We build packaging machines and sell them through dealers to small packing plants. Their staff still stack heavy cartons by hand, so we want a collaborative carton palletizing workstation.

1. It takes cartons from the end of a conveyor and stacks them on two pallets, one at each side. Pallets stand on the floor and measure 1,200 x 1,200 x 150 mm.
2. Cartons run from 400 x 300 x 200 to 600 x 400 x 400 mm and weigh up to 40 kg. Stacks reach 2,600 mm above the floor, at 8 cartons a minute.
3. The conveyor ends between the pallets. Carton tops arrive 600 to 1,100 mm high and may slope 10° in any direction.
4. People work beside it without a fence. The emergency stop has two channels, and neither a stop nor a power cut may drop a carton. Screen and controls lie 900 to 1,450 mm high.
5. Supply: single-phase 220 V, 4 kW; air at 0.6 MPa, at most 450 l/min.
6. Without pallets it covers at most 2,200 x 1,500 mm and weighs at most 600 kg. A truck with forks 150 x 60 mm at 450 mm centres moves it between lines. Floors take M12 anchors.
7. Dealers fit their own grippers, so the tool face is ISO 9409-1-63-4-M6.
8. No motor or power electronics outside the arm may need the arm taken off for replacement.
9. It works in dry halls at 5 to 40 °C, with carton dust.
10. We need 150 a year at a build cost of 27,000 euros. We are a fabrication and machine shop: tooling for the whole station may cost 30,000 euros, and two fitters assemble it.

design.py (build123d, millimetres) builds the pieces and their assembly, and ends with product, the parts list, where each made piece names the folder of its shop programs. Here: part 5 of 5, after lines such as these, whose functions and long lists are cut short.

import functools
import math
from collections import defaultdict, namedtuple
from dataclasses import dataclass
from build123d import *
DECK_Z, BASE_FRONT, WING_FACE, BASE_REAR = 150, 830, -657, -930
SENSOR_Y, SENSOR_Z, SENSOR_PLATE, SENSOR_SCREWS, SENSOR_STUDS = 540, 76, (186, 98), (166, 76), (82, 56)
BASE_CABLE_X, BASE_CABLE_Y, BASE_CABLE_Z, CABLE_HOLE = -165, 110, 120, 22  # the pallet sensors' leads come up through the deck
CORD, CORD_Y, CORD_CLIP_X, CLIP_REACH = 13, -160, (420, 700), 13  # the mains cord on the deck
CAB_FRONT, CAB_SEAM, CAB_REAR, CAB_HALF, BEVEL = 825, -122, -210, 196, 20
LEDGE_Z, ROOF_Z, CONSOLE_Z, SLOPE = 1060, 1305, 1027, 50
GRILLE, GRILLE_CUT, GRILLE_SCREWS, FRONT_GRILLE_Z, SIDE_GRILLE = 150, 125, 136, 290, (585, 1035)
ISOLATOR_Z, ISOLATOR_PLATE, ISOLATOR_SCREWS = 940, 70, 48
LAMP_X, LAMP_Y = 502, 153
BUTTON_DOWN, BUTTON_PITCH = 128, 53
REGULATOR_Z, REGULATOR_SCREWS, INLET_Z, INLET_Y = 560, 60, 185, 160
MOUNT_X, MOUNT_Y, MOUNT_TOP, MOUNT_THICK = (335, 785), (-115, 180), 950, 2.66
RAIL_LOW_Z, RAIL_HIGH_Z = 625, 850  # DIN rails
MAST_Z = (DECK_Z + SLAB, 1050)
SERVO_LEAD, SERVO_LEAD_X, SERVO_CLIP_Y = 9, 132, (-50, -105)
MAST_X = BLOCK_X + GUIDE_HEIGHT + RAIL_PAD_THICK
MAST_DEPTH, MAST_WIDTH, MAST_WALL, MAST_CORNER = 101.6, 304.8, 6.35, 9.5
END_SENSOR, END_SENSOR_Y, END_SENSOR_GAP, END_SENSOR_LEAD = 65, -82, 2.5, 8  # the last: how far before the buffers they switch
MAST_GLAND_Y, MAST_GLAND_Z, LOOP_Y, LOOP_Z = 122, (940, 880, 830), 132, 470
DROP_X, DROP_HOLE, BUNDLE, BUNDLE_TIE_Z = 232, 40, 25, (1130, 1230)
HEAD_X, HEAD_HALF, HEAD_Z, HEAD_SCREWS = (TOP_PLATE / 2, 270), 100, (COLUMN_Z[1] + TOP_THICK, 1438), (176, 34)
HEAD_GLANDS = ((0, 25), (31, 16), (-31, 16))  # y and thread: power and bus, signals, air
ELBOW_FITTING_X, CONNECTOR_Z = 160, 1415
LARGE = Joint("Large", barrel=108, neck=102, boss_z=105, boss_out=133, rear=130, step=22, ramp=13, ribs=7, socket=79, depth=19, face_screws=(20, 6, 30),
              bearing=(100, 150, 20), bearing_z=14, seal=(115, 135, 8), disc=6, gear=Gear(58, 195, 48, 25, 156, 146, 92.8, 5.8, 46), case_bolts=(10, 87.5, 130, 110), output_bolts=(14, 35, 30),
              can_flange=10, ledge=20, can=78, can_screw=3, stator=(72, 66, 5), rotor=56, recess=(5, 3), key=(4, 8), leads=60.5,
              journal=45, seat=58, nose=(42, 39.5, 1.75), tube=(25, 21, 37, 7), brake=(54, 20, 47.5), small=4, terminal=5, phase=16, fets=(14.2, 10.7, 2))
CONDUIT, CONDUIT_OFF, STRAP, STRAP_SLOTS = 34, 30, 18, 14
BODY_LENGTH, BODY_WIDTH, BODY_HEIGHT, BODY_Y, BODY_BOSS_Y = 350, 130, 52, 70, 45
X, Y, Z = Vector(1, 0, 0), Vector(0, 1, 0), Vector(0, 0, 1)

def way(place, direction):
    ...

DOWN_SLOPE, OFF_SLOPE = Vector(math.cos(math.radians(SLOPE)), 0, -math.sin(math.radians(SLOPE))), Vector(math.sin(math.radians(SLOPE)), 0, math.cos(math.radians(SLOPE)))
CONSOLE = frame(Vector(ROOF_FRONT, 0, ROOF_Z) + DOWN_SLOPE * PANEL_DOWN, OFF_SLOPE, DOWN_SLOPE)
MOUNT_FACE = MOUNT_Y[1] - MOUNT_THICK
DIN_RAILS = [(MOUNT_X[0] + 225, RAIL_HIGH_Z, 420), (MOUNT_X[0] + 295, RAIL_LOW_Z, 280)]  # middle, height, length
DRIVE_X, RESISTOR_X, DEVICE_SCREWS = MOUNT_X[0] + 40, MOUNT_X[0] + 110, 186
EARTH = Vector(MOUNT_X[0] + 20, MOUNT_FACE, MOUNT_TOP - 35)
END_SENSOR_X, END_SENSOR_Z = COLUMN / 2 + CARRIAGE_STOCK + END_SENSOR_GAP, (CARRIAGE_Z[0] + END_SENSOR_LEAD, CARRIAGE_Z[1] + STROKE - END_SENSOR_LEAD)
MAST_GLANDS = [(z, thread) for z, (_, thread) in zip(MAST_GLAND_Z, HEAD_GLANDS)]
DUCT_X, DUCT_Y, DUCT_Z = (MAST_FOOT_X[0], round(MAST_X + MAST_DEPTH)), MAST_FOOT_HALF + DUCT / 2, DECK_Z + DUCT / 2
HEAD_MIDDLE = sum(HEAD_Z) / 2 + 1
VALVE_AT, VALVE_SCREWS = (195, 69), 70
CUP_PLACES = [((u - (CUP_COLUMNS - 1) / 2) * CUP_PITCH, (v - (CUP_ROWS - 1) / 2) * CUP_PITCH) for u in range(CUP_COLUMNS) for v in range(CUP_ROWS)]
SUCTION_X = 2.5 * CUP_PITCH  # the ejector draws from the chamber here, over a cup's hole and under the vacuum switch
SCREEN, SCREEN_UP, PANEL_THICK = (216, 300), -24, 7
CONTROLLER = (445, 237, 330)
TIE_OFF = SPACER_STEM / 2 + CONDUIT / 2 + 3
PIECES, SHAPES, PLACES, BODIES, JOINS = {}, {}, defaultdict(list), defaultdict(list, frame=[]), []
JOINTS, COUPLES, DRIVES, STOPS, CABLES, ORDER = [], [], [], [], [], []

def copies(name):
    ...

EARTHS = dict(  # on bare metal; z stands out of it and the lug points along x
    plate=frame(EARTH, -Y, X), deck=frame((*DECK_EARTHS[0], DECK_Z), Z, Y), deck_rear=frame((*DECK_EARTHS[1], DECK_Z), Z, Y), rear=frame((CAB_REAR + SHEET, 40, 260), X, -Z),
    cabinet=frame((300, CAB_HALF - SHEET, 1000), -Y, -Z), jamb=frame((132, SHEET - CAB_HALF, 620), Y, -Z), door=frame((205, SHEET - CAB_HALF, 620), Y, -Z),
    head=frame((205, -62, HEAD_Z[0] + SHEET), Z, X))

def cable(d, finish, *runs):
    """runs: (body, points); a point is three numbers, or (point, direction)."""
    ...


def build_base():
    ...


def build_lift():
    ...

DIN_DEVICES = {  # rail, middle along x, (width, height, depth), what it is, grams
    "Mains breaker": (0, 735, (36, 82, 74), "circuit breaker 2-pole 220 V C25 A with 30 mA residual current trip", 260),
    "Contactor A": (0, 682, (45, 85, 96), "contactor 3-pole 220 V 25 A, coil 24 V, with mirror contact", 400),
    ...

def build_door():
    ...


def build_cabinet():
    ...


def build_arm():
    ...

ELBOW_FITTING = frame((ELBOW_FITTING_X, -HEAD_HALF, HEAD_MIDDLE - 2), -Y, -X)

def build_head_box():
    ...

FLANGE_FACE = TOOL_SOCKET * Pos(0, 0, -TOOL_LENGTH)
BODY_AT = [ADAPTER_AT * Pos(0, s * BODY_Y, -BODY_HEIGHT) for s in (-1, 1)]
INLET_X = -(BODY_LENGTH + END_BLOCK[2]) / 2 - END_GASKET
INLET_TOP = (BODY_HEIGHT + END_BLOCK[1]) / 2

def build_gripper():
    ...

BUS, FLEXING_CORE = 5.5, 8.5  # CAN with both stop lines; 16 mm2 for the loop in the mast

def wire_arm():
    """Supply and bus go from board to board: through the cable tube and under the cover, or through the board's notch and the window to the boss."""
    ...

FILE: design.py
def wire_station(holders):
    def terminal(name, end, dx=0.0, out=25):
        """On top of a device on a rail (end 1) or under it (-1)."""
        rail, x, (width, height, depth), *_ = DIN_DEVICES[name]
        return Vector(x + dx, MOUNT_FACE - out, DIN_RAILS[rail][1] + end * height / 2)

    def link(d, finish, a, b, end, rise=45):
        top = end * max(end * a.Z, end * b.Z) + end * rise
        cable(d, finish, ("frame", [(a, end * Z), (((a.X + b.X) / 2, (a.Y + b.Y) / 2, top), (b.X - a.X, b.Y - a.Y, 0)), (b, -end * Z)]))

    def drop(d, finish, start, middle, end, heading=-Z):
        cable(d, finish, ("frame", [start, *middle, (end, heading)]))

    mains, signal = "black rubber", "grey rubber"
    duct = lambda side, y, z: [((x, side * (DUCT_Y + y), DUCT_Z + z), X) for x in (DUCT_X[0] - 4, DUCT_X[1] + 4)]
    controller = lambda x, y: Vector(x, y, DECK_Z + MOUNT_THICK + CONTROLLER[2])
    drive = lambda end, out: Vector(DRIVE_X, MOUNT_FACE - out, RAIL_LOW_Z + end * (DEVICE_SCREWS / 2 - 10))
    plc = lambda end, dx, out=25: terminal("Station controller", end, dx, out)
    isolator = lambda y: Vector(CAB_FRONT - 60, y, ISOLATOR_Z)
    # mains: live, neutral and earth as one cable, the links between devices as one pair
    cable(CORD, mains, ("frame", [((CAB_REAR - 28, -INLET_Y, INLET_Z), X), ((CAB_REAR + 12, -INLET_Y, INLET_Z), X), *duct(-1, 2.5, -2.5), *(((x + u, CORD_Y, DECK_Z + CORD / 2 + 1), X) for x in CORD_CLIP_X for u in (-8, 8)),
                                  ((765, -140, 225), Z), ((735, -115, 520), (-0.3, 0.2, 1)), ((700, -45, ISOLATOR_Z - 45), (0.1, 0.6, 1)), (isolator(-12), X)]))
    drop(11, mains, (isolator(12), -X), [((712, 16, ISOLATOR_Z - 60), -Z), ((722, 85, 735), (0.2, 1, 0))], terminal("Mains breaker", -1), Z)
    link(8, mains, terminal("Mains breaker", 1), terminal("Contactor A", 1), 1, 27)
    link(8, mains, terminal("Contactor A", -1), terminal("Contactor B", -1), -1, 27)
    link(6, mains, terminal("Mains breaker", 1, 10, 45), terminal("Control supply", 1, 15, 45), 1)
    link(8, mains, terminal("Contactor B", 1, 0, 65), terminal("Terminal strip", 1, 25, 22), 1, 50)
    drop(10, mains, (terminal("Terminal strip", -1, 30, 22), -Z), [((470, 60, 640), -Z)], controller(470, 60))
    drop(7, mains, (terminal("Terminal strip", -1, -25, 22), -Z), [], drive(1, 60))
    link(5, mains, drive(-1, 30), Vector(RESISTOR_X, MOUNT_FACE - 12, drive(-1, 0).Z), -1, 35)
    # earth: the cord's core goes on from the gland to the strip, and from there to plate, cabinet and deck; straps go on to door and rear cover
    green, strip = "#9bc020 rubber", lambda end, dx: (terminal("Terminal strip", end, dx, 15), end * Z)
    lug = lambda name, sign=-1: ((EARTHS[name] * Pos(16, 0, 3.5)).position, way(EARTHS[name], sign * X))
    cable(4, green, ("frame", [((CAB_REAR + 9, -INLET_Y, INLET_Z + 4), X), *duct(-1, -6.5, 6.5), ((345, -160, 200), (1, 0.3, 1)), ((400, -135, 420), Z), ((440, 0, 740), (0, 1, 0.6)), (strip(-1, 10)[0], Z)]))
    cable(4, green, ("frame", [strip(1, -35), (EARTH + Vector(30, -6, -4), (-1, 0.3, 0.5)), lug("plate")]))
    cable(4, green, ("frame", [strip(1, -20), ((350, 135, 925), -X), ((305, 165, 945), (-0.3, 0.6, 1)), lug("cabinet")]))
    cable(4, green, ("frame", [strip(-1, -40), ((345, 150, 780), (-1, -0.2, -0.6)), ((324, 140, 700), -Z), ((324, 140, 200), -Z), lug("deck")]))
    cable(4, green, ("frame", [lug("rear", 1), ((-190, 45, 185), (0.3, -0.2, -1)), ((-175, 5, 156), -Y), lug("deck_rear")]))
    cable(4, green, ("frame", [lug("jamb", 1), ((140, -172, 540), (0.3, 0.3, -1)), ((165, -165, 490), X)]), ("door", [((200, -172, 540), (0.2, -0.3, 1)), lug("door")]))
    # 24 V and the stop circuit
    drop(4, signal, (terminal("Control supply", -1, 15), -Z), [], plc(1, -85))
    link(3, signal, terminal("Control supply", -1, 25, 70), terminal("Safety relay", -1, 0, 70), -1, 25)
    drop(4, signal, (terminal("Control supply", -1, -15, 95), -Z), [((505, 55, 700), -Z)], controller(510, 40))
    link(5, signal, terminal("Safety relay", 1, 10, 70), terminal("Contactor B", 1, -14, 50), 1, 20)  # coil and mirror contact
    link(5, signal, terminal("Safety relay", -1, 10, 50), terminal("Contactor A", -1, -14, 60), -1, 40)
    drop(5, signal, (terminal("Safety relay", -1, -12, 92), -Z), [((565, 55, 700), -Z)], controller(560, 40))  # its two stop inputs
    drop(6, signal, (terminal("Safety relay", -1, -12, 75), -Z), [((500, 75, 755), -X)], drive(1, 110))  # its stop input, and both channels of its safe torque off
    for name in ("Contactor A", "Contactor B"):  # a stop line, to the third pole and back
        pole = terminal(name, -1, 14, 75)
        drop(5, signal, (pole, -Z), [((pole.X, 60, 700), -Z)], controller(pole.X, 40))
    behind = lambda x, y, deep=42: (CONSOLE * Pos(x, y, -deep)).position
    button = lambda k: (behind(BUTTON_DOWN, k * BUTTON_PITCH, 25 - PANEL_THICK), -OFF_SLOPE)
    for k in range(3):  # two buttons and the port plug into the panel
        drop(4, signal, button(k), [(behind(BUTTON_DOWN - 20, k * BUTTON_PITCH, 68), -DOWN_SLOPE)], behind(BUTTON_DOWN - 45, k * BUTTON_PITCH), OFF_SLOPE)
    drop(5, signal, button(-2), [((640, 20, 990), (-0.5, 1, -0.2))], terminal("Safety relay", 1, 0, 88))
    drop(4, signal, button(-1), [((650, 40, 975), (-0.6, 1, -0.2))], terminal("Safety relay", 1, 14, 88))  # reset
    drop(7, signal, (behind(0, 60), -OFF_SLOPE), [((610, 40, 1020), -Z), ((620, 40, 800), -Z)], plc(1, 0, 50))
    drop(5, signal, (plc(-1, 60, 50), -Z), [], controller(690, 110))
    link(5, signal, plc(-1, -80, 50), drive(-1, 90), -1, 35)
    drop(4, signal, ((SIDE_GRILLE[0], CAB_HALF - 58, SIDE_GRILLE[1]), -Y), [((570, 50, 960), -Z), ((560, 45, 780), -Z)], plc(1, -60, 50))
    for s in (-1, 1):
        drop(4, signal, ((LAMP_X, s * LAMP_Y, ROOF_Z - 18), -Z), [((LAMP_X + 20, 30 + 6 * s, 1080), -Z), ((585, 35 + 6 * s, 800), -Z)], plc(1, -35 + 8 * s, 50))
        cable(4, signal, ("frame", [((WING_FACE - 65, s * SENSOR_Y, SENSOR_Z), -X), ((WING_FACE - 110, s * 450, 100), -s * Y), ((WING_FACE - 70, s * (BASE_CABLE_Y + 60), BASE_CABLE_Z), -s * Y), ((WING_FACE, s * BASE_CABLE_Y, BASE_CABLE_Z), X),
                                    ((BASE_CABLE_X - 40, s * BASE_CABLE_Y, 118), X), ((BASE_CABLE_X, s * BASE_CABLE_Y, DECK_Z), Z), ((BASE_CABLE_X + 4, s * BASE_CABLE_Y + 24, 176), Y), ((-150, 152, 172 + 4 * s), (0.4, 1, -0.2)),
                                    *duct(1, -6, 3 * s), ((296, 170, 205), (0.2, -0.3, 1)), ((305, 90 + 6 * s, 440), Z), ((360, 20 + 10 * s, 500), X), ((580, 80 + 20 * s, 500), X), (plc(-1, 10 * s, 45), Z)]))
    front = MAST_X + MAST_DEPTH
    for z, end, way_on in zip(END_SENSOR_Z, (-1, 1), ([((296, -75, 240), Z), ((296, -60, 440), Z), ((350, 30, 500), X)], [((350, -40, 900), -Z)])):  # the lift's end sensors
        drop(4, signal, ((END_SENSOR_X + END_SENSOR, END_SENSOR_Y, z), X), [((front + 6, END_SENSOR_Y, z), X), *way_on], drive(end, 140), -end * Z)
    floor, past = MAST_Z[0] + SERVO_LEAD / 2 + 1, -(MAST_WIDTH + SERVO_LEAD) / 2 - 1.5
    cable(SERVO_LEAD, "orange rubber", ("frame", [((39, 0, floor + 56), X), ((67, 0, floor + 28), -Z), ((97, 0, floor), X), *(((SERVO_LEAD_X, y + u, floor), -Y) for y in SERVO_CLIP_Y for u in (8, -8)),
                                                  ((MAST_X + 8, past, floor), X), ((245, past, floor), X), ((285, past + 8, floor + 40), (0.4, 0.3, 1)), ((318, -115, 330), Z), ((322, -60, 480), (0, 0.6, 0.7)), (drive(-1, 160), (1, 0, 1))]))
    # to the head box: each lead hangs between two glands, in a loop inside the mast that takes up the stroke; the leads are of the kind made for drag chains
    valves = Vector(*VALVE_AT, HEAD_Z[0] + 28)
    to_arm = lambda y, z: [((185, y, CONNECTOR_Z + z), -X), ((LARGE.neck + 27.5, y, CONNECTOR_Z + z), -X)]
    from_controller = lambda x, y: [(controller(400 + x, y - 50), Z), ((385 + x, y - 45, 760), Z), ((372 + x, 60, 895), (-0.2, 1, 0.7))]
    air_in = [((CAB_REAR - 35, 49, REGULATOR_Z), Y), ((CAB_REAR - 58, 100, REGULATOR_Z), (-0.2, 1, 0)), ((CAB_REAR - 20, INLET_Y, REGULATOR_Z), X), ((CAB_REAR + 12, INLET_Y, REGULATOR_Z), X),
              ((-160, 170, REGULATOR_Z - 45), -Z), ((-158, DUCT_Y + 3, DUCT_Z + 45), -Z), *duct(1, 3, -3), ((308, DUCT_Y, 205), Z), ((312, 168, 600), Z), ((328, 128, 790), Z)]
    for k, d, finish, (a, b), (u, v), start, end in (  # gland; place in it, and that of the gland's leads in the bundle
            (0, FLEXING_CORE, mains, (0, 4.35), (-4.5, 1.1), from_controller(0, -6), to_arm(4.35, 0)),
            (0, FLEXING_CORE, mains, (0, -4.35), (-4.5, 1.1), from_controller(0, 6), to_arm(-4.35, 0)),
            (0, BUS, mains, (5.7, 0), (-4.5, 1.1), from_controller(10, 0), to_arm(0, 5.7)),
            (0, 4, green, (-6, 0), (-4.5, 1.1), [strip(1, -10), ((375, 130, 925), (-1, -0.2, 0.3))], [((DROP_X + 4, -35, HEAD_Z[0] + 32), -Y), lug("head")]),
            (1, 7, mains, (0, 0), (4.5, 7.9), [(plc(1, -72, 55), Z), ((470, 20, 790), (-1, 0, 0.6)), ((350, 70, 865), (-1, 1, 0.4))], [(valves + Vector(10, -46, 20), -X), (valves + Vector(-5, -20, 0), Y)]),
            (2, 10, mains, (0, 0), (4.5, -6.1), air_in, [(valves + Vector(32, -64, 24), Y), (valves + Vector(25, -20, 0), Y)])):
        (z, thread), gland_y, x, y = MAST_GLANDS[k], HEAD_GLANDS[k][0], DROP_X + u + a, v + b
        r, entry = (LOOP_Y - 2 * y) / 2, [((front + out, MAST_GLAND_Y - b, z - a), -X) for out in (thread + 6, -11)]
        cable(d, finish, ("frame", [*start, *entry, ((front - 62 + 10 * k + a, MAST_GLAND_Y - b, z - 48), -Z), ((x, LOOP_Y - y, 640), -Z), ((x, LOOP_Y - y, LOOP_Z), -Z), ((x, LOOP_Y / 2, LOOP_Z - r), -Y)]),
              ("column", [((x, y, LOOP_Z), Z), ((x, y, BUNDLE_TIE_Z[1] + 12), Z), *(((DROP_X + a, gland_y + b, HEAD_Z[0] + up), Z) for up in (-thread - 6, 10)), *end]))
    # the conduit, with two air tubes and the vacuum switches' lead in it; corrugated, and drawn as a smooth cable
    tie = FLANGE_FACE.position - Y * TIE_OFF
    cable(CONDUIT, mains, ("column", [((ELBOW_FITTING * Pos(25, 0, 34)).position, -X), ((ELBOW_FITTING * Pos(65, 0, 34)).position, -X), (5, -148, 1365), (-35, -165, 1270), (-5, -180, 1155), (70, -192, 1090), (160, -200, 1082), (245, -205, 1125), (305, -215, 1236)]),
          ("turret", [(323, -235, 1370), (294, -240, 1486)]), ("upper arm", [(224, -245, 1606), (125, -240, 1700), holders[0], (-185, -237, 2015), holders[1], (-385, -280, 2310), (-440, -335, 2410)]),
          ("roll housing", [(-500, -335, 2500), (-575, -250, 2545), (-640, -135, 2530)]), ("forearm", [(-700, -45, 2440), holders[2], (-985, -19, 2170), holders[3], (-1335, -45, 1945)]),
          ("tool housing", [(-1430, -180, 1920), (-1425, -320, 1905), (-1345, -375, 1865)]), ("gripper", [tie + Vector(-12, -72, 62), (tie - Z * 20, -Z), (tie - Z * 54, -Z)]))
    for k, where in enumerate(BODY_AT):
        at = lambda x, y, z: (where * Pos(x, y, z)).position
        cable(8, "white plastic", ("gripper", [(tie + Vector(-7, 8 * k - 4, -50), -Z), (tie + Vector(-45, 10 * k - 8, -80), -X), (at(-120, -10, 85), (-1, 0, 0.3)), (at(-245, 0, 160), (-1, 0, 0.9)), (at(-285, 0, 145), (0.2, 0, -1)), (at(INLET_X, 0, INLET_TOP + 16), -Z)]))
        cable(5, "white plastic", ("gripper", [(tie + Vector(7, 8 * k - 4, -50), -Z), (tie + Vector(35, 8 * k - 8, -72), X), (at(72, 0, 130), (1, 0, 0.2)), (at(SUCTION_X, 0, BODY_HEIGHT + 20), -Z)]))
        for d, below in ((8, 0), (5, 7)):  # the air tube, and under it the vacuum switch's lead, which joins the signal cable at the valve island
            cable(d, "white plastic", ("column", [(valves + Vector(-32 + 12 * k, -20, -below), -Y), *(((ELBOW_FITTING * Pos(4.5 - 9 * k, below, z)).position, -Y) for z in (-10, 25))]))
    cable(4, signal, ("column", [((HEAD_X[1] - 18, 0, HEAD_MIDDLE - 4), -X), (valves + Vector(38, -20, 8), Y)]))


if __name__ == "__main__":
    build_base()
    build_lift()
    build_door()
    build_cabinet()
    conduit_holders = build_arm()
    build_head_box()
    build_gripper()
    wire_arm()
    wire_station(conduit_holders)
    assembly = Compound(children=[
        *copies("Deck"),  # Deck
        *copies("Spine web"),  # Spine web
        *copies("Mast pad"),  # Mast pad
        *copies("Fork tunnel"),  # Fork tunnel
        *copies("Corner post"),  # Corner post
        *copies("Sill post"),  # Sill post
        *copies("Foot pad"),  # Foot pad
        *copies("Front plate"),  # Front plate
        *copies("Cross plate"),  # Cross plate
        *copies("Rear beam"),  # Rear beam
        *copies("Rear sill"),  # Rear sill
        *copies("Sensor plate"),  # Sensor plate
        *copies("Pallet sensor"),  # Pallet sensor
        *copies("Button screw M4x8"),  # Button screw M4x8
        *copies("Grommet 22x6"),  # Grommet 22x6
        *copies("Grommet 22x5"),  # Grommet 22x5
        *copies("Anchor foot"),  # Anchor foot
        *copies("Washer M10"),  # Washer M10
        *copies("Cap screw M10x30"),  # Cap screw M10x30
        *copies("Wing end"),  # Wing end
        *copies("Button screw M5x10"),  # Button screw M5x10
        *copies("Mast foot"),  # Mast foot
        *copies("Mast"),  # Mast
        *copies("Rail pad"),  # Rail pad
        *copies("Cable duct"),  # Cable duct
        *copies("Duct bush"),  # Duct bush
        *copies("Cable clip 9"),  # Cable clip 9
        *copies("Button screw M5x8"),  # Button screw M5x8
        *copies("Guide rail"),  # Guide rail
        *copies("Guide block"),  # Guide block
        *copies("Cap screw M6x20"),  # Cap screw M6x20
        *copies("Buffer"),  # Buffer
        *copies("End sensor"),  # End sensor
        *copies("Sensor nut"),  # Sensor nut
        *copies("Cable gland M25"),  # Cable gland M25
        *copies("Cable gland M16"),  # Cable gland M16
        *copies("Ball screw"),  # Ball screw
        *copies("Ball nut"),  # Ball nut
        *copies("Push tube"),  # Push tube
        *copies("Cap screw M8x25"),  # Cap screw M8x25
        *copies("Bell housing"),  # Bell housing
        *copies("Support unit"),  # Support unit
        *copies("Support sleeve"),  # Support sleeve
        *copies("Cap screw M6x25"),  # Cap screw M6x25
        *copies("Coupling"),  # Coupling
        *copies("Lift servo"),  # Lift servo
        *copies("Lift servo shaft"),  # Lift servo shaft
        *copies("Cap screw M5x16"),  # Cap screw M5x16
        *copies("Column"),  # Column
        *copies("Carriage"),  # Carriage
        *copies("Top plate"),  # Top plate
        *copies("Striker"),  # Striker
        *copies("Head shelf"),  # Head shelf
        *copies("Stop block"),  # Stop block
        *copies("Stop pad"),  # Stop pad
        *copies("Cap screw M16x40"),  # Cap screw M16x40
        *copies("Tower spacer"),  # Tower spacer
        *copies("Cap screw M12x300"),  # Cap screw M12x300
        *copies("Cap screw M8x45"),  # Cap screw M8x45
        *copies("Grease nipple"),  # Grease nipple
        *copies("Cap screw M8x20"),  # Cap screw M8x20
        *copies("Earth stud"),  # Earth stud
        *copies("Earth lock washer"),  # Earth lock washer
        *copies("Earth lug"),  # Earth lug
        *copies("Door"),  # Door
        *copies("Nut M5"),  # Nut M5
        *copies("Lock housing"),  # Lock housing
        *copies("Lock insert"),  # Lock insert
        *copies("Panel nut M22"),  # Panel nut M22
        *copies("Hinge fixed leaf"),  # Hinge fixed leaf
        *copies("Hinge door leaf"),  # Hinge door leaf
        *copies("Countersunk screw M5x12"),  # Countersunk screw M5x12
        *copies("Front panel"),  # Front panel
        *copies("Door side"),  # Door side
        *copies("Vent side"),  # Vent side
        *copies("Roof"),  # Roof
        *copies("Grommet 40x2"),  # Grommet 40x2
        *copies("Ledge tab"),  # Ledge tab
        *copies("Door frame"),  # Door frame
        *copies("Door seal"),  # Door seal
        *copies("Inlet grille"),  # Inlet grille
        *copies("Exhaust fan"),  # Exhaust fan
        *copies("Button screw M4x6"),  # Button screw M4x6
        *copies("Isolator"),  # Isolator
        *copies("Isolator knob"),  # Isolator knob
        *copies("Operator panel"),  # Operator panel
        *copies("Touchscreen"),  # Touchscreen
        *copies("Stop collar"),  # Stop collar
        *copies("Emergency stop"),  # Emergency stop
        *copies("Push button"),  # Push button
        *copies("Port cap"),  # Port cap
        *copies("Lamp base"),  # Lamp base
        *copies("Lamp dome"),  # Lamp dome
        *copies("Lock cam"),  # Lock cam
        *copies("Button screw M6x10"),  # Button screw M6x10
        *copies("Rear cover"),  # Rear cover
        *copies("Rear ledge"),  # Rear ledge
        *copies("Air regulator"),  # Air regulator
        *copies("Cable gland M20"),  # Cable gland M20
        *copies("Panel nut M20"),  # Panel nut M20
        *copies("Panel nut M16"),  # Panel nut M16
        *copies("Mounting plate"),  # Mounting plate
        *copies("Clinch nut M4"),  # Clinch nut M4
        *copies("Clinch nut M5"),  # Clinch nut M5
        *copies("Arm controller"),  # Arm controller
        *copies("Cap screw M6x12"),  # Cap screw M6x12
        *copies("Cable clip 13"),  # Cable clip 13
        *copies("Lift drive"),  # Lift drive
        *copies("Braking resistor"),  # Braking resistor
        *copies("Cap screw M5x8"),  # Cap screw M5x8
        *copies("DIN rail 420"),  # DIN rail 420
        *copies("DIN rail 280"),  # DIN rail 280
        *copies("Mains breaker"),  # Mains breaker
        *copies("Contactor A"),  # Contactor A
        *copies("Contactor B"),  # Contactor B
        *copies("Safety relay"),  # Safety relay
        *copies("Control supply"),  # Control supply
        *copies("Terminal strip"),  # Terminal strip
        *copies("Station controller"),  # Station controller
        *copies("Reader pillar"),  # Reader pillar
        *copies("Board spacer"),  # Board spacer
        *copies("Terminal M4"),  # Terminal M4
        *copies("Terminal M5"),  # Terminal M5
        *copies("Bus plug"),  # Bus plug
        *copies("Bus terminator"),  # Bus terminator
        *copies("Encoder plug"),  # Encoder plug
        *copies("Brake plug"),  # Brake plug
        *copies("Sealing washer M4"),  # Sealing washer M4
        *copies("Large housing"),  # Large housing
        *copies("Large cover"),  # Large cover
        *copies("Large band"),  # Large band
        *copies("Large output flange"),  # Large output flange
        *copies("Large bearing cap"),  # Large bearing cap
        *copies("Large bearing housing"),  # Large bearing housing
        *copies("Large clamp disc"),  # Large clamp disc
        *copies("Large cable tube"),  # Large cable tube
        *copies("Large motor can"),  # Large motor can
        *copies("Large brake carrier"),  # Large brake carrier
        *copies("Large rotor shaft"),  # Large rotor shaft
        *copies("Large drive board"),  # Large drive board
        *copies("Large stator"),  # Large stator
        *copies("Large rotor"),  # Large rotor
        *copies("Large circular spline 80"),  # Large circular spline 80
        *copies("Large circular spline 120"),  # Large circular spline 120
        *copies("Large flexspline 80"),  # Large flexspline 80
        *copies("Large flexspline 120"),  # Large flexspline 120
        *copies("Large wave generator 80"),  # Large wave generator 80
        *copies("Large wave generator 120"),  # Large wave generator 120
        *copies("Large circlip"),  # Large circlip
        *copies("Large brake"),  # Large brake
        *copies("Large brake disc"),  # Large brake disc
        *copies("Large motor encoder ring"),  # Large motor encoder ring
        *copies("Large output encoder ring"),  # Large output encoder ring
        *copies("Large encoder reader"),  # Large encoder reader
        *copies("Bearing 10020 inner"),  # Bearing 10020 inner
        *copies("Bearing 6809 inner"),  # Bearing 6809 inner
        *copies("Bearing 6805 inner"),  # Bearing 6805 inner
        *copies("Bearing 10020 outer"),  # Bearing 10020 outer
        *copies("Bearing 6809 outer"),  # Bearing 6809 outer
        *copies("Bearing 6805 outer"),  # Bearing 6805 outer
        *copies("Large inner shim"),  # Large inner shim
        *copies("Large outer shim"),  # Large outer shim
        *copies("Large wave washer"),  # Large wave washer
        *copies("Large lip seal"),  # Large lip seal
        *copies("Large cover O-ring"),  # Large cover O-ring
        *copies("Large gap pad"),  # Large gap pad
        *copies("Medium housing"),  # Medium housing
        *copies("Medium cover"),  # Medium cover
        *copies("Medium band"),  # Medium band
        *copies("Medium output flange"),  # Medium output flange
        *copies("Medium bearing cap"),  # Medium bearing cap
        *copies("Medium bearing housing"),  # Medium bearing housing
        *copies("Medium clamp disc"),  # Medium clamp disc
        *copies("Medium cable tube"),  # Medium cable tube
        *copies("Medium motor can"),  # Medium motor can
        *copies("Medium brake carrier"),  # Medium brake carrier
        *copies("Medium rotor shaft"),  # Medium rotor shaft
        *copies("Medium drive board"),  # Medium drive board
        *copies("Medium stator"),  # Medium stator
        *copies("Medium rotor"),  # Medium rotor
        *copies("Medium circular spline 160"),  # Medium circular spline 160
        *copies("Medium flexspline 160"),  # Medium flexspline 160
        *copies("Medium wave generator 160"),  # Medium wave generator 160
        *copies("Medium circlip"),  # Medium circlip
        *copies("Medium brake"),  # Medium brake
        *copies("Medium brake disc"),  # Medium brake disc
        *copies("Medium motor encoder ring"),  # Medium motor encoder ring
        *copies("Medium output encoder ring"),  # Medium output encoder ring
        *copies("Medium encoder reader"),  # Medium encoder reader
        *copies("Bearing 8016 inner"),  # Bearing 8016 inner
        *copies("Bearing 6808 inner"),  # Bearing 6808 inner
        *copies("Bearing 6804 inner"),  # Bearing 6804 inner
        *copies("Bearing 8016 outer"),  # Bearing 8016 outer
        *copies("Bearing 6808 outer"),  # Bearing 6808 outer
        *copies("Bearing 6804 outer"),  # Bearing 6804 outer
        *copies("Medium inner shim"),  # Medium inner shim
        *copies("Medium outer shim"),  # Medium outer shim
        *copies("Medium wave washer"),  # Medium wave washer
        *copies("Medium lip seal"),  # Medium lip seal
        *copies("Medium cover O-ring"),  # Medium cover O-ring
        *copies("Medium gap pad"),  # Medium gap pad
        *copies("Small housing"),  # Small housing
        *copies("Small cover"),  # Small cover
        *copies("Small band"),  # Small band
        *copies("Small output flange"),  # Small output flange
        *copies("Small bearing cap"),  # Small bearing cap
        *copies("Small bearing housing"),  # Small bearing housing
        *copies("Small clamp disc"),  # Small clamp disc
        *copies("Small cable tube"),  # Small cable tube
        *copies("Small motor can"),  # Small motor can
        *copies("Small brake carrier"),  # Small brake carrier
        *copies("Small rotor shaft"),  # Small rotor shaft
        *copies("Small drive board"),  # Small drive board
        *copies("Small stator"),  # Small stator
        *copies("Small rotor"),  # Small rotor
        *copies("Small circular spline 100"),  # Small circular spline 100
        *copies("Small circular spline 120"),  # Small circular spline 120
        *copies("Small flexspline 100"),  # Small flexspline 100
        *copies("Small flexspline 120"),  # Small flexspline 120
        *copies("Small wave generator 100"),  # Small wave generator 100
        *copies("Small wave generator 120"),  # Small wave generator 120
        *copies("Small circlip"),  # Small circlip
        *copies("Small brake"),  # Small brake
        *copies("Small brake disc"),  # Small brake disc
        *copies("Small motor encoder ring"),  # Small motor encoder ring
        *copies("Small output encoder ring"),  # Small output encoder ring
        *copies("Small encoder reader"),  # Small encoder reader
        *copies("Bearing 6013 inner"),  # Bearing 6013 inner
        *copies("Bearing 6806 inner"),  # Bearing 6806 inner
        *copies("Bearing 6802 inner"),  # Bearing 6802 inner
        *copies("Bearing 6013 outer"),  # Bearing 6013 outer
        *copies("Bearing 6806 outer"),  # Bearing 6806 outer
        *copies("Bearing 6802 outer"),  # Bearing 6802 outer
        *copies("Small inner shim"),  # Small inner shim
        *copies("Small outer shim"),  # Small outer shim
        *copies("Small wave washer"),  # Small wave washer
        *copies("Small lip seal"),  # Small lip seal
        *copies("Small cover O-ring"),  # Small cover O-ring
        *copies("Small gap pad"),  # Small gap pad
        *copies("Dowel 4x8"),  # Dowel 4x8
        *copies("Dowel 5x10"),  # Dowel 5x10
        *copies("Countersunk screw M4x16"),  # Countersunk screw M4x16
        *copies("Cap screw M4x25"),  # Cap screw M4x25
        *copies("Dowel 5x12"),  # Dowel 5x12
        *copies("Cap screw M14x30"),  # Cap screw M14x30
        *copies("Cap screw M10x110"),  # Cap screw M10x110
        *copies("Set screw M3x4"),  # Set screw M3x4
        *copies("Cap screw M3x6"),  # Cap screw M3x6
        *copies("Cap screw M10x130"),  # Cap screw M10x130
        *copies("Cap screw M3x10"),  # Cap screw M3x10
        *copies("Lug 16 M5"),  # Lug 16 M5
        *copies("Cap screw M12x25"),  # Cap screw M12x25
        *copies("Cap screw M8x90"),  # Cap screw M8x90
        *copies("Cap screw M8x110"),  # Cap screw M8x110
        *copies("Lug 6 M5"),  # Lug 6 M5
        *copies("Countersunk screw M3x16"),  # Countersunk screw M3x16
        *copies("Cap screw M3x20"),  # Cap screw M3x20
        *copies("Cap screw M5x70"),  # Cap screw M5x70
        *copies("Cap screw M5x80"),  # Cap screw M5x80
        *copies("Lug 2.5 M4"),  # Lug 2.5 M4
        *copies("Cap screw M4x6"),  # Cap screw M4x6
        *copies("Blanking plug"),  # Blanking plug
        *copies("Upper arm root"),  # Upper arm root
        *copies("Upper arm head"),  # Upper arm head
        *copies("Forearm root"),  # Forearm root
        *copies("Forearm head"),  # Forearm head
        *copies("Upper arm tube"),  # Upper arm tube
        *copies("Countersunk screw M6x16"),  # Countersunk screw M6x16
        *copies("Forearm tube"),  # Forearm tube
        *copies("Dowel 8x20"),  # Dowel 8x20
        *copies("Arm foot"),  # Arm foot
        *copies("Cap screw M16x45"),  # Cap screw M16x45
        *copies("Tool flange"),  # Tool flange
        *copies("Countersunk screw M6x30"),  # Countersunk screw M6x30
        *copies("Countersunk screw M6x25"),  # Countersunk screw M6x25
        *copies("Countersunk screw M5x20"),  # Countersunk screw M5x20
        *copies("Lug 10 M5"),  # Lug 10 M5
        *copies("Cap screw M4x10"),  # Cap screw M4x10
        *copies("Lug 6 M4"),  # Lug 6 M4
        *copies("Arm connector"),  # Arm connector
        *copies("Upper arm strap"),  # Upper arm strap
        *copies("Upper arm conduit holder"),  # Upper arm conduit holder
        *copies("Forearm strap"),  # Forearm strap
        *copies("Forearm conduit holder"),  # Forearm conduit holder
        *copies("Head tray"),  # Head tray
        *copies("Panel nut M25"),  # Panel nut M25
        *copies("Valve island"),  # Valve island
        *copies("Ready lamp"),  # Ready lamp
        *copies("Head cover"),  # Head cover
        *copies("Weld nut M4"),  # Weld nut M4
        *copies("Conduit elbow"),  # Conduit elbow
        *copies("Panel nut M32"),  # Panel nut M32
        *copies("Bundle tie"),  # Bundle tie
        *copies("Gripper body"),  # Gripper body
        *copies("Inlet block"),  # Inlet block
        *copies("Exhaust block"),  # Exhaust block
        *copies("End gasket"),  # End gasket
        *copies("Suction cup"),  # Suction cup
        *copies("Ejector"),  # Ejector
        *copies("Air fitting"),  # Air fitting
        *copies("Vacuum switch"),  # Vacuum switch
        *copies("Button screw M5x25"),  # Button screw M5x25
        *copies("Tool spacer"),  # Tool spacer
        *copies("Dowel 6x12"),  # Dowel 6x12
        *copies("Adapter plate"),  # Adapter plate
        *copies("Cap screw M6x16"),  # Cap screw M6x16
        *copies("Conduit tie"),  # Conduit tie
    ])
    product = {
        "name": "Two-pallet carton palletizing station, 40 kg",
        "yearly": 150,
        "pieces": PIECES, "bodies": dict(BODIES), "joins": JOINS, "joints": JOINTS, "couples": COUPLES, "stops": STOPS, "drives": DRIVES, "order": ORDER,
        "tools": [{"on": "Tool flange-1", "at": list(FLANGE_FACE.position), "payload_kg": 40}],
        # 220 V 18 A: mains gland, isolator, 25 A breaker; from there the 24 V supply, and through contactors A and B the arm controller and the lift drive.
        # 48 V 63 A, with a trip at 70: arm controller, loop in the mast (16 mm2), arm connector, then from terminal to terminal of the drive boards (orange and blue;
        #   FEP cores of 10 mm2, of 6 behind the roll), with the bus beside it (green), which is terminated in the controller and on the tool's board. The controller plans its moves within 3 kW.
        #   Each board drives its motor (three red leads; 92, 43 and 18 A, and 130, 65 and 36 A for two seconds), switches its brake (yellow), whose coil empties into a suppressor diode, and makes 5 V for its encoders (grey).
        # Lift drive, 220 V 4.2 A: servo, its brake and encoder (one orange cable), both end sensors, braking resistor.
        # 24 V 10 A: safety relay, the arm controller's logic, station controller, and from its outputs and inputs the operator panel, fan, lamps, valves, vacuum switches and pallet sensors.
        # Stop, category 1: the emergency stop's two channels reach the safety relay. Its instant contacts make arm controller and lift drive brake; 0.5 s later the others open the lift drive's
        #   safe torque off and drop both contactors. Their third poles break the two 48 V stop lines that run with the bus: A feeds the brakes' coils and the gate drivers, B the buffer between
        #   each board's controller and its gate drivers and brake switch. Either alone takes the torque off and lets the brakes fall in, whatever the motors feed back.
        #   The relay closes again only on the reset button, and only if both contactors' mirror contacts have closed.
        # Air, 0.5 MPa 400 l/min: regulator, loop in the mast, valves, conduit, ejectors. The valves are open without current, so a stop or power cut leaves the vacuum on while the works' air lasts.
        #   Once that runs out in a power cut, the carton drops: the receiver for the ejectors and the battery for the drives are not in this model yet.
        "cables": CABLES,
        "show": [{"move": {"shoulder": -14, "elbow": -4, "wrist": 18}, "seconds": 1},
                 {"move": {"lift": 500, "shoulder": 10, "elbow": 15, "wrist": -25}, "seconds": 1.5},
                 {"move": {"base": 90, "tool": -90, "roll": 25}, "seconds": 1.2},
                 {"move": {"lift": 100, "shoulder": -25, "elbow": -15, "wrist": 40, "roll": 0}, "seconds": 1.3},
                 {"move": {"lift": 0, "base": 0, "shoulder": 0, "elbow": 0, "wrist": 0, "tool": 0}, "seconds": 1.5}],
        "stands": False, "mounted": [f"Anchor foot-{k}" for k in (1, 2, 3, 4)],  # on M12 anchors that belong to the floor
        "spec": {"grams": 520000,
                 "volts": 220, "watts": 4000,
                 "flows": [{"of": "air", "bar": 0.5, "bore": 4,  # below the room's pressure: from the farthest cup to the ejector
                            "in": list((where * Pos(*CUP_PLACES[0], 12)).position), "out": list((where * Pos(SUCTION_X, 0, 18)).position)} for where in BODY_AT]},
    }
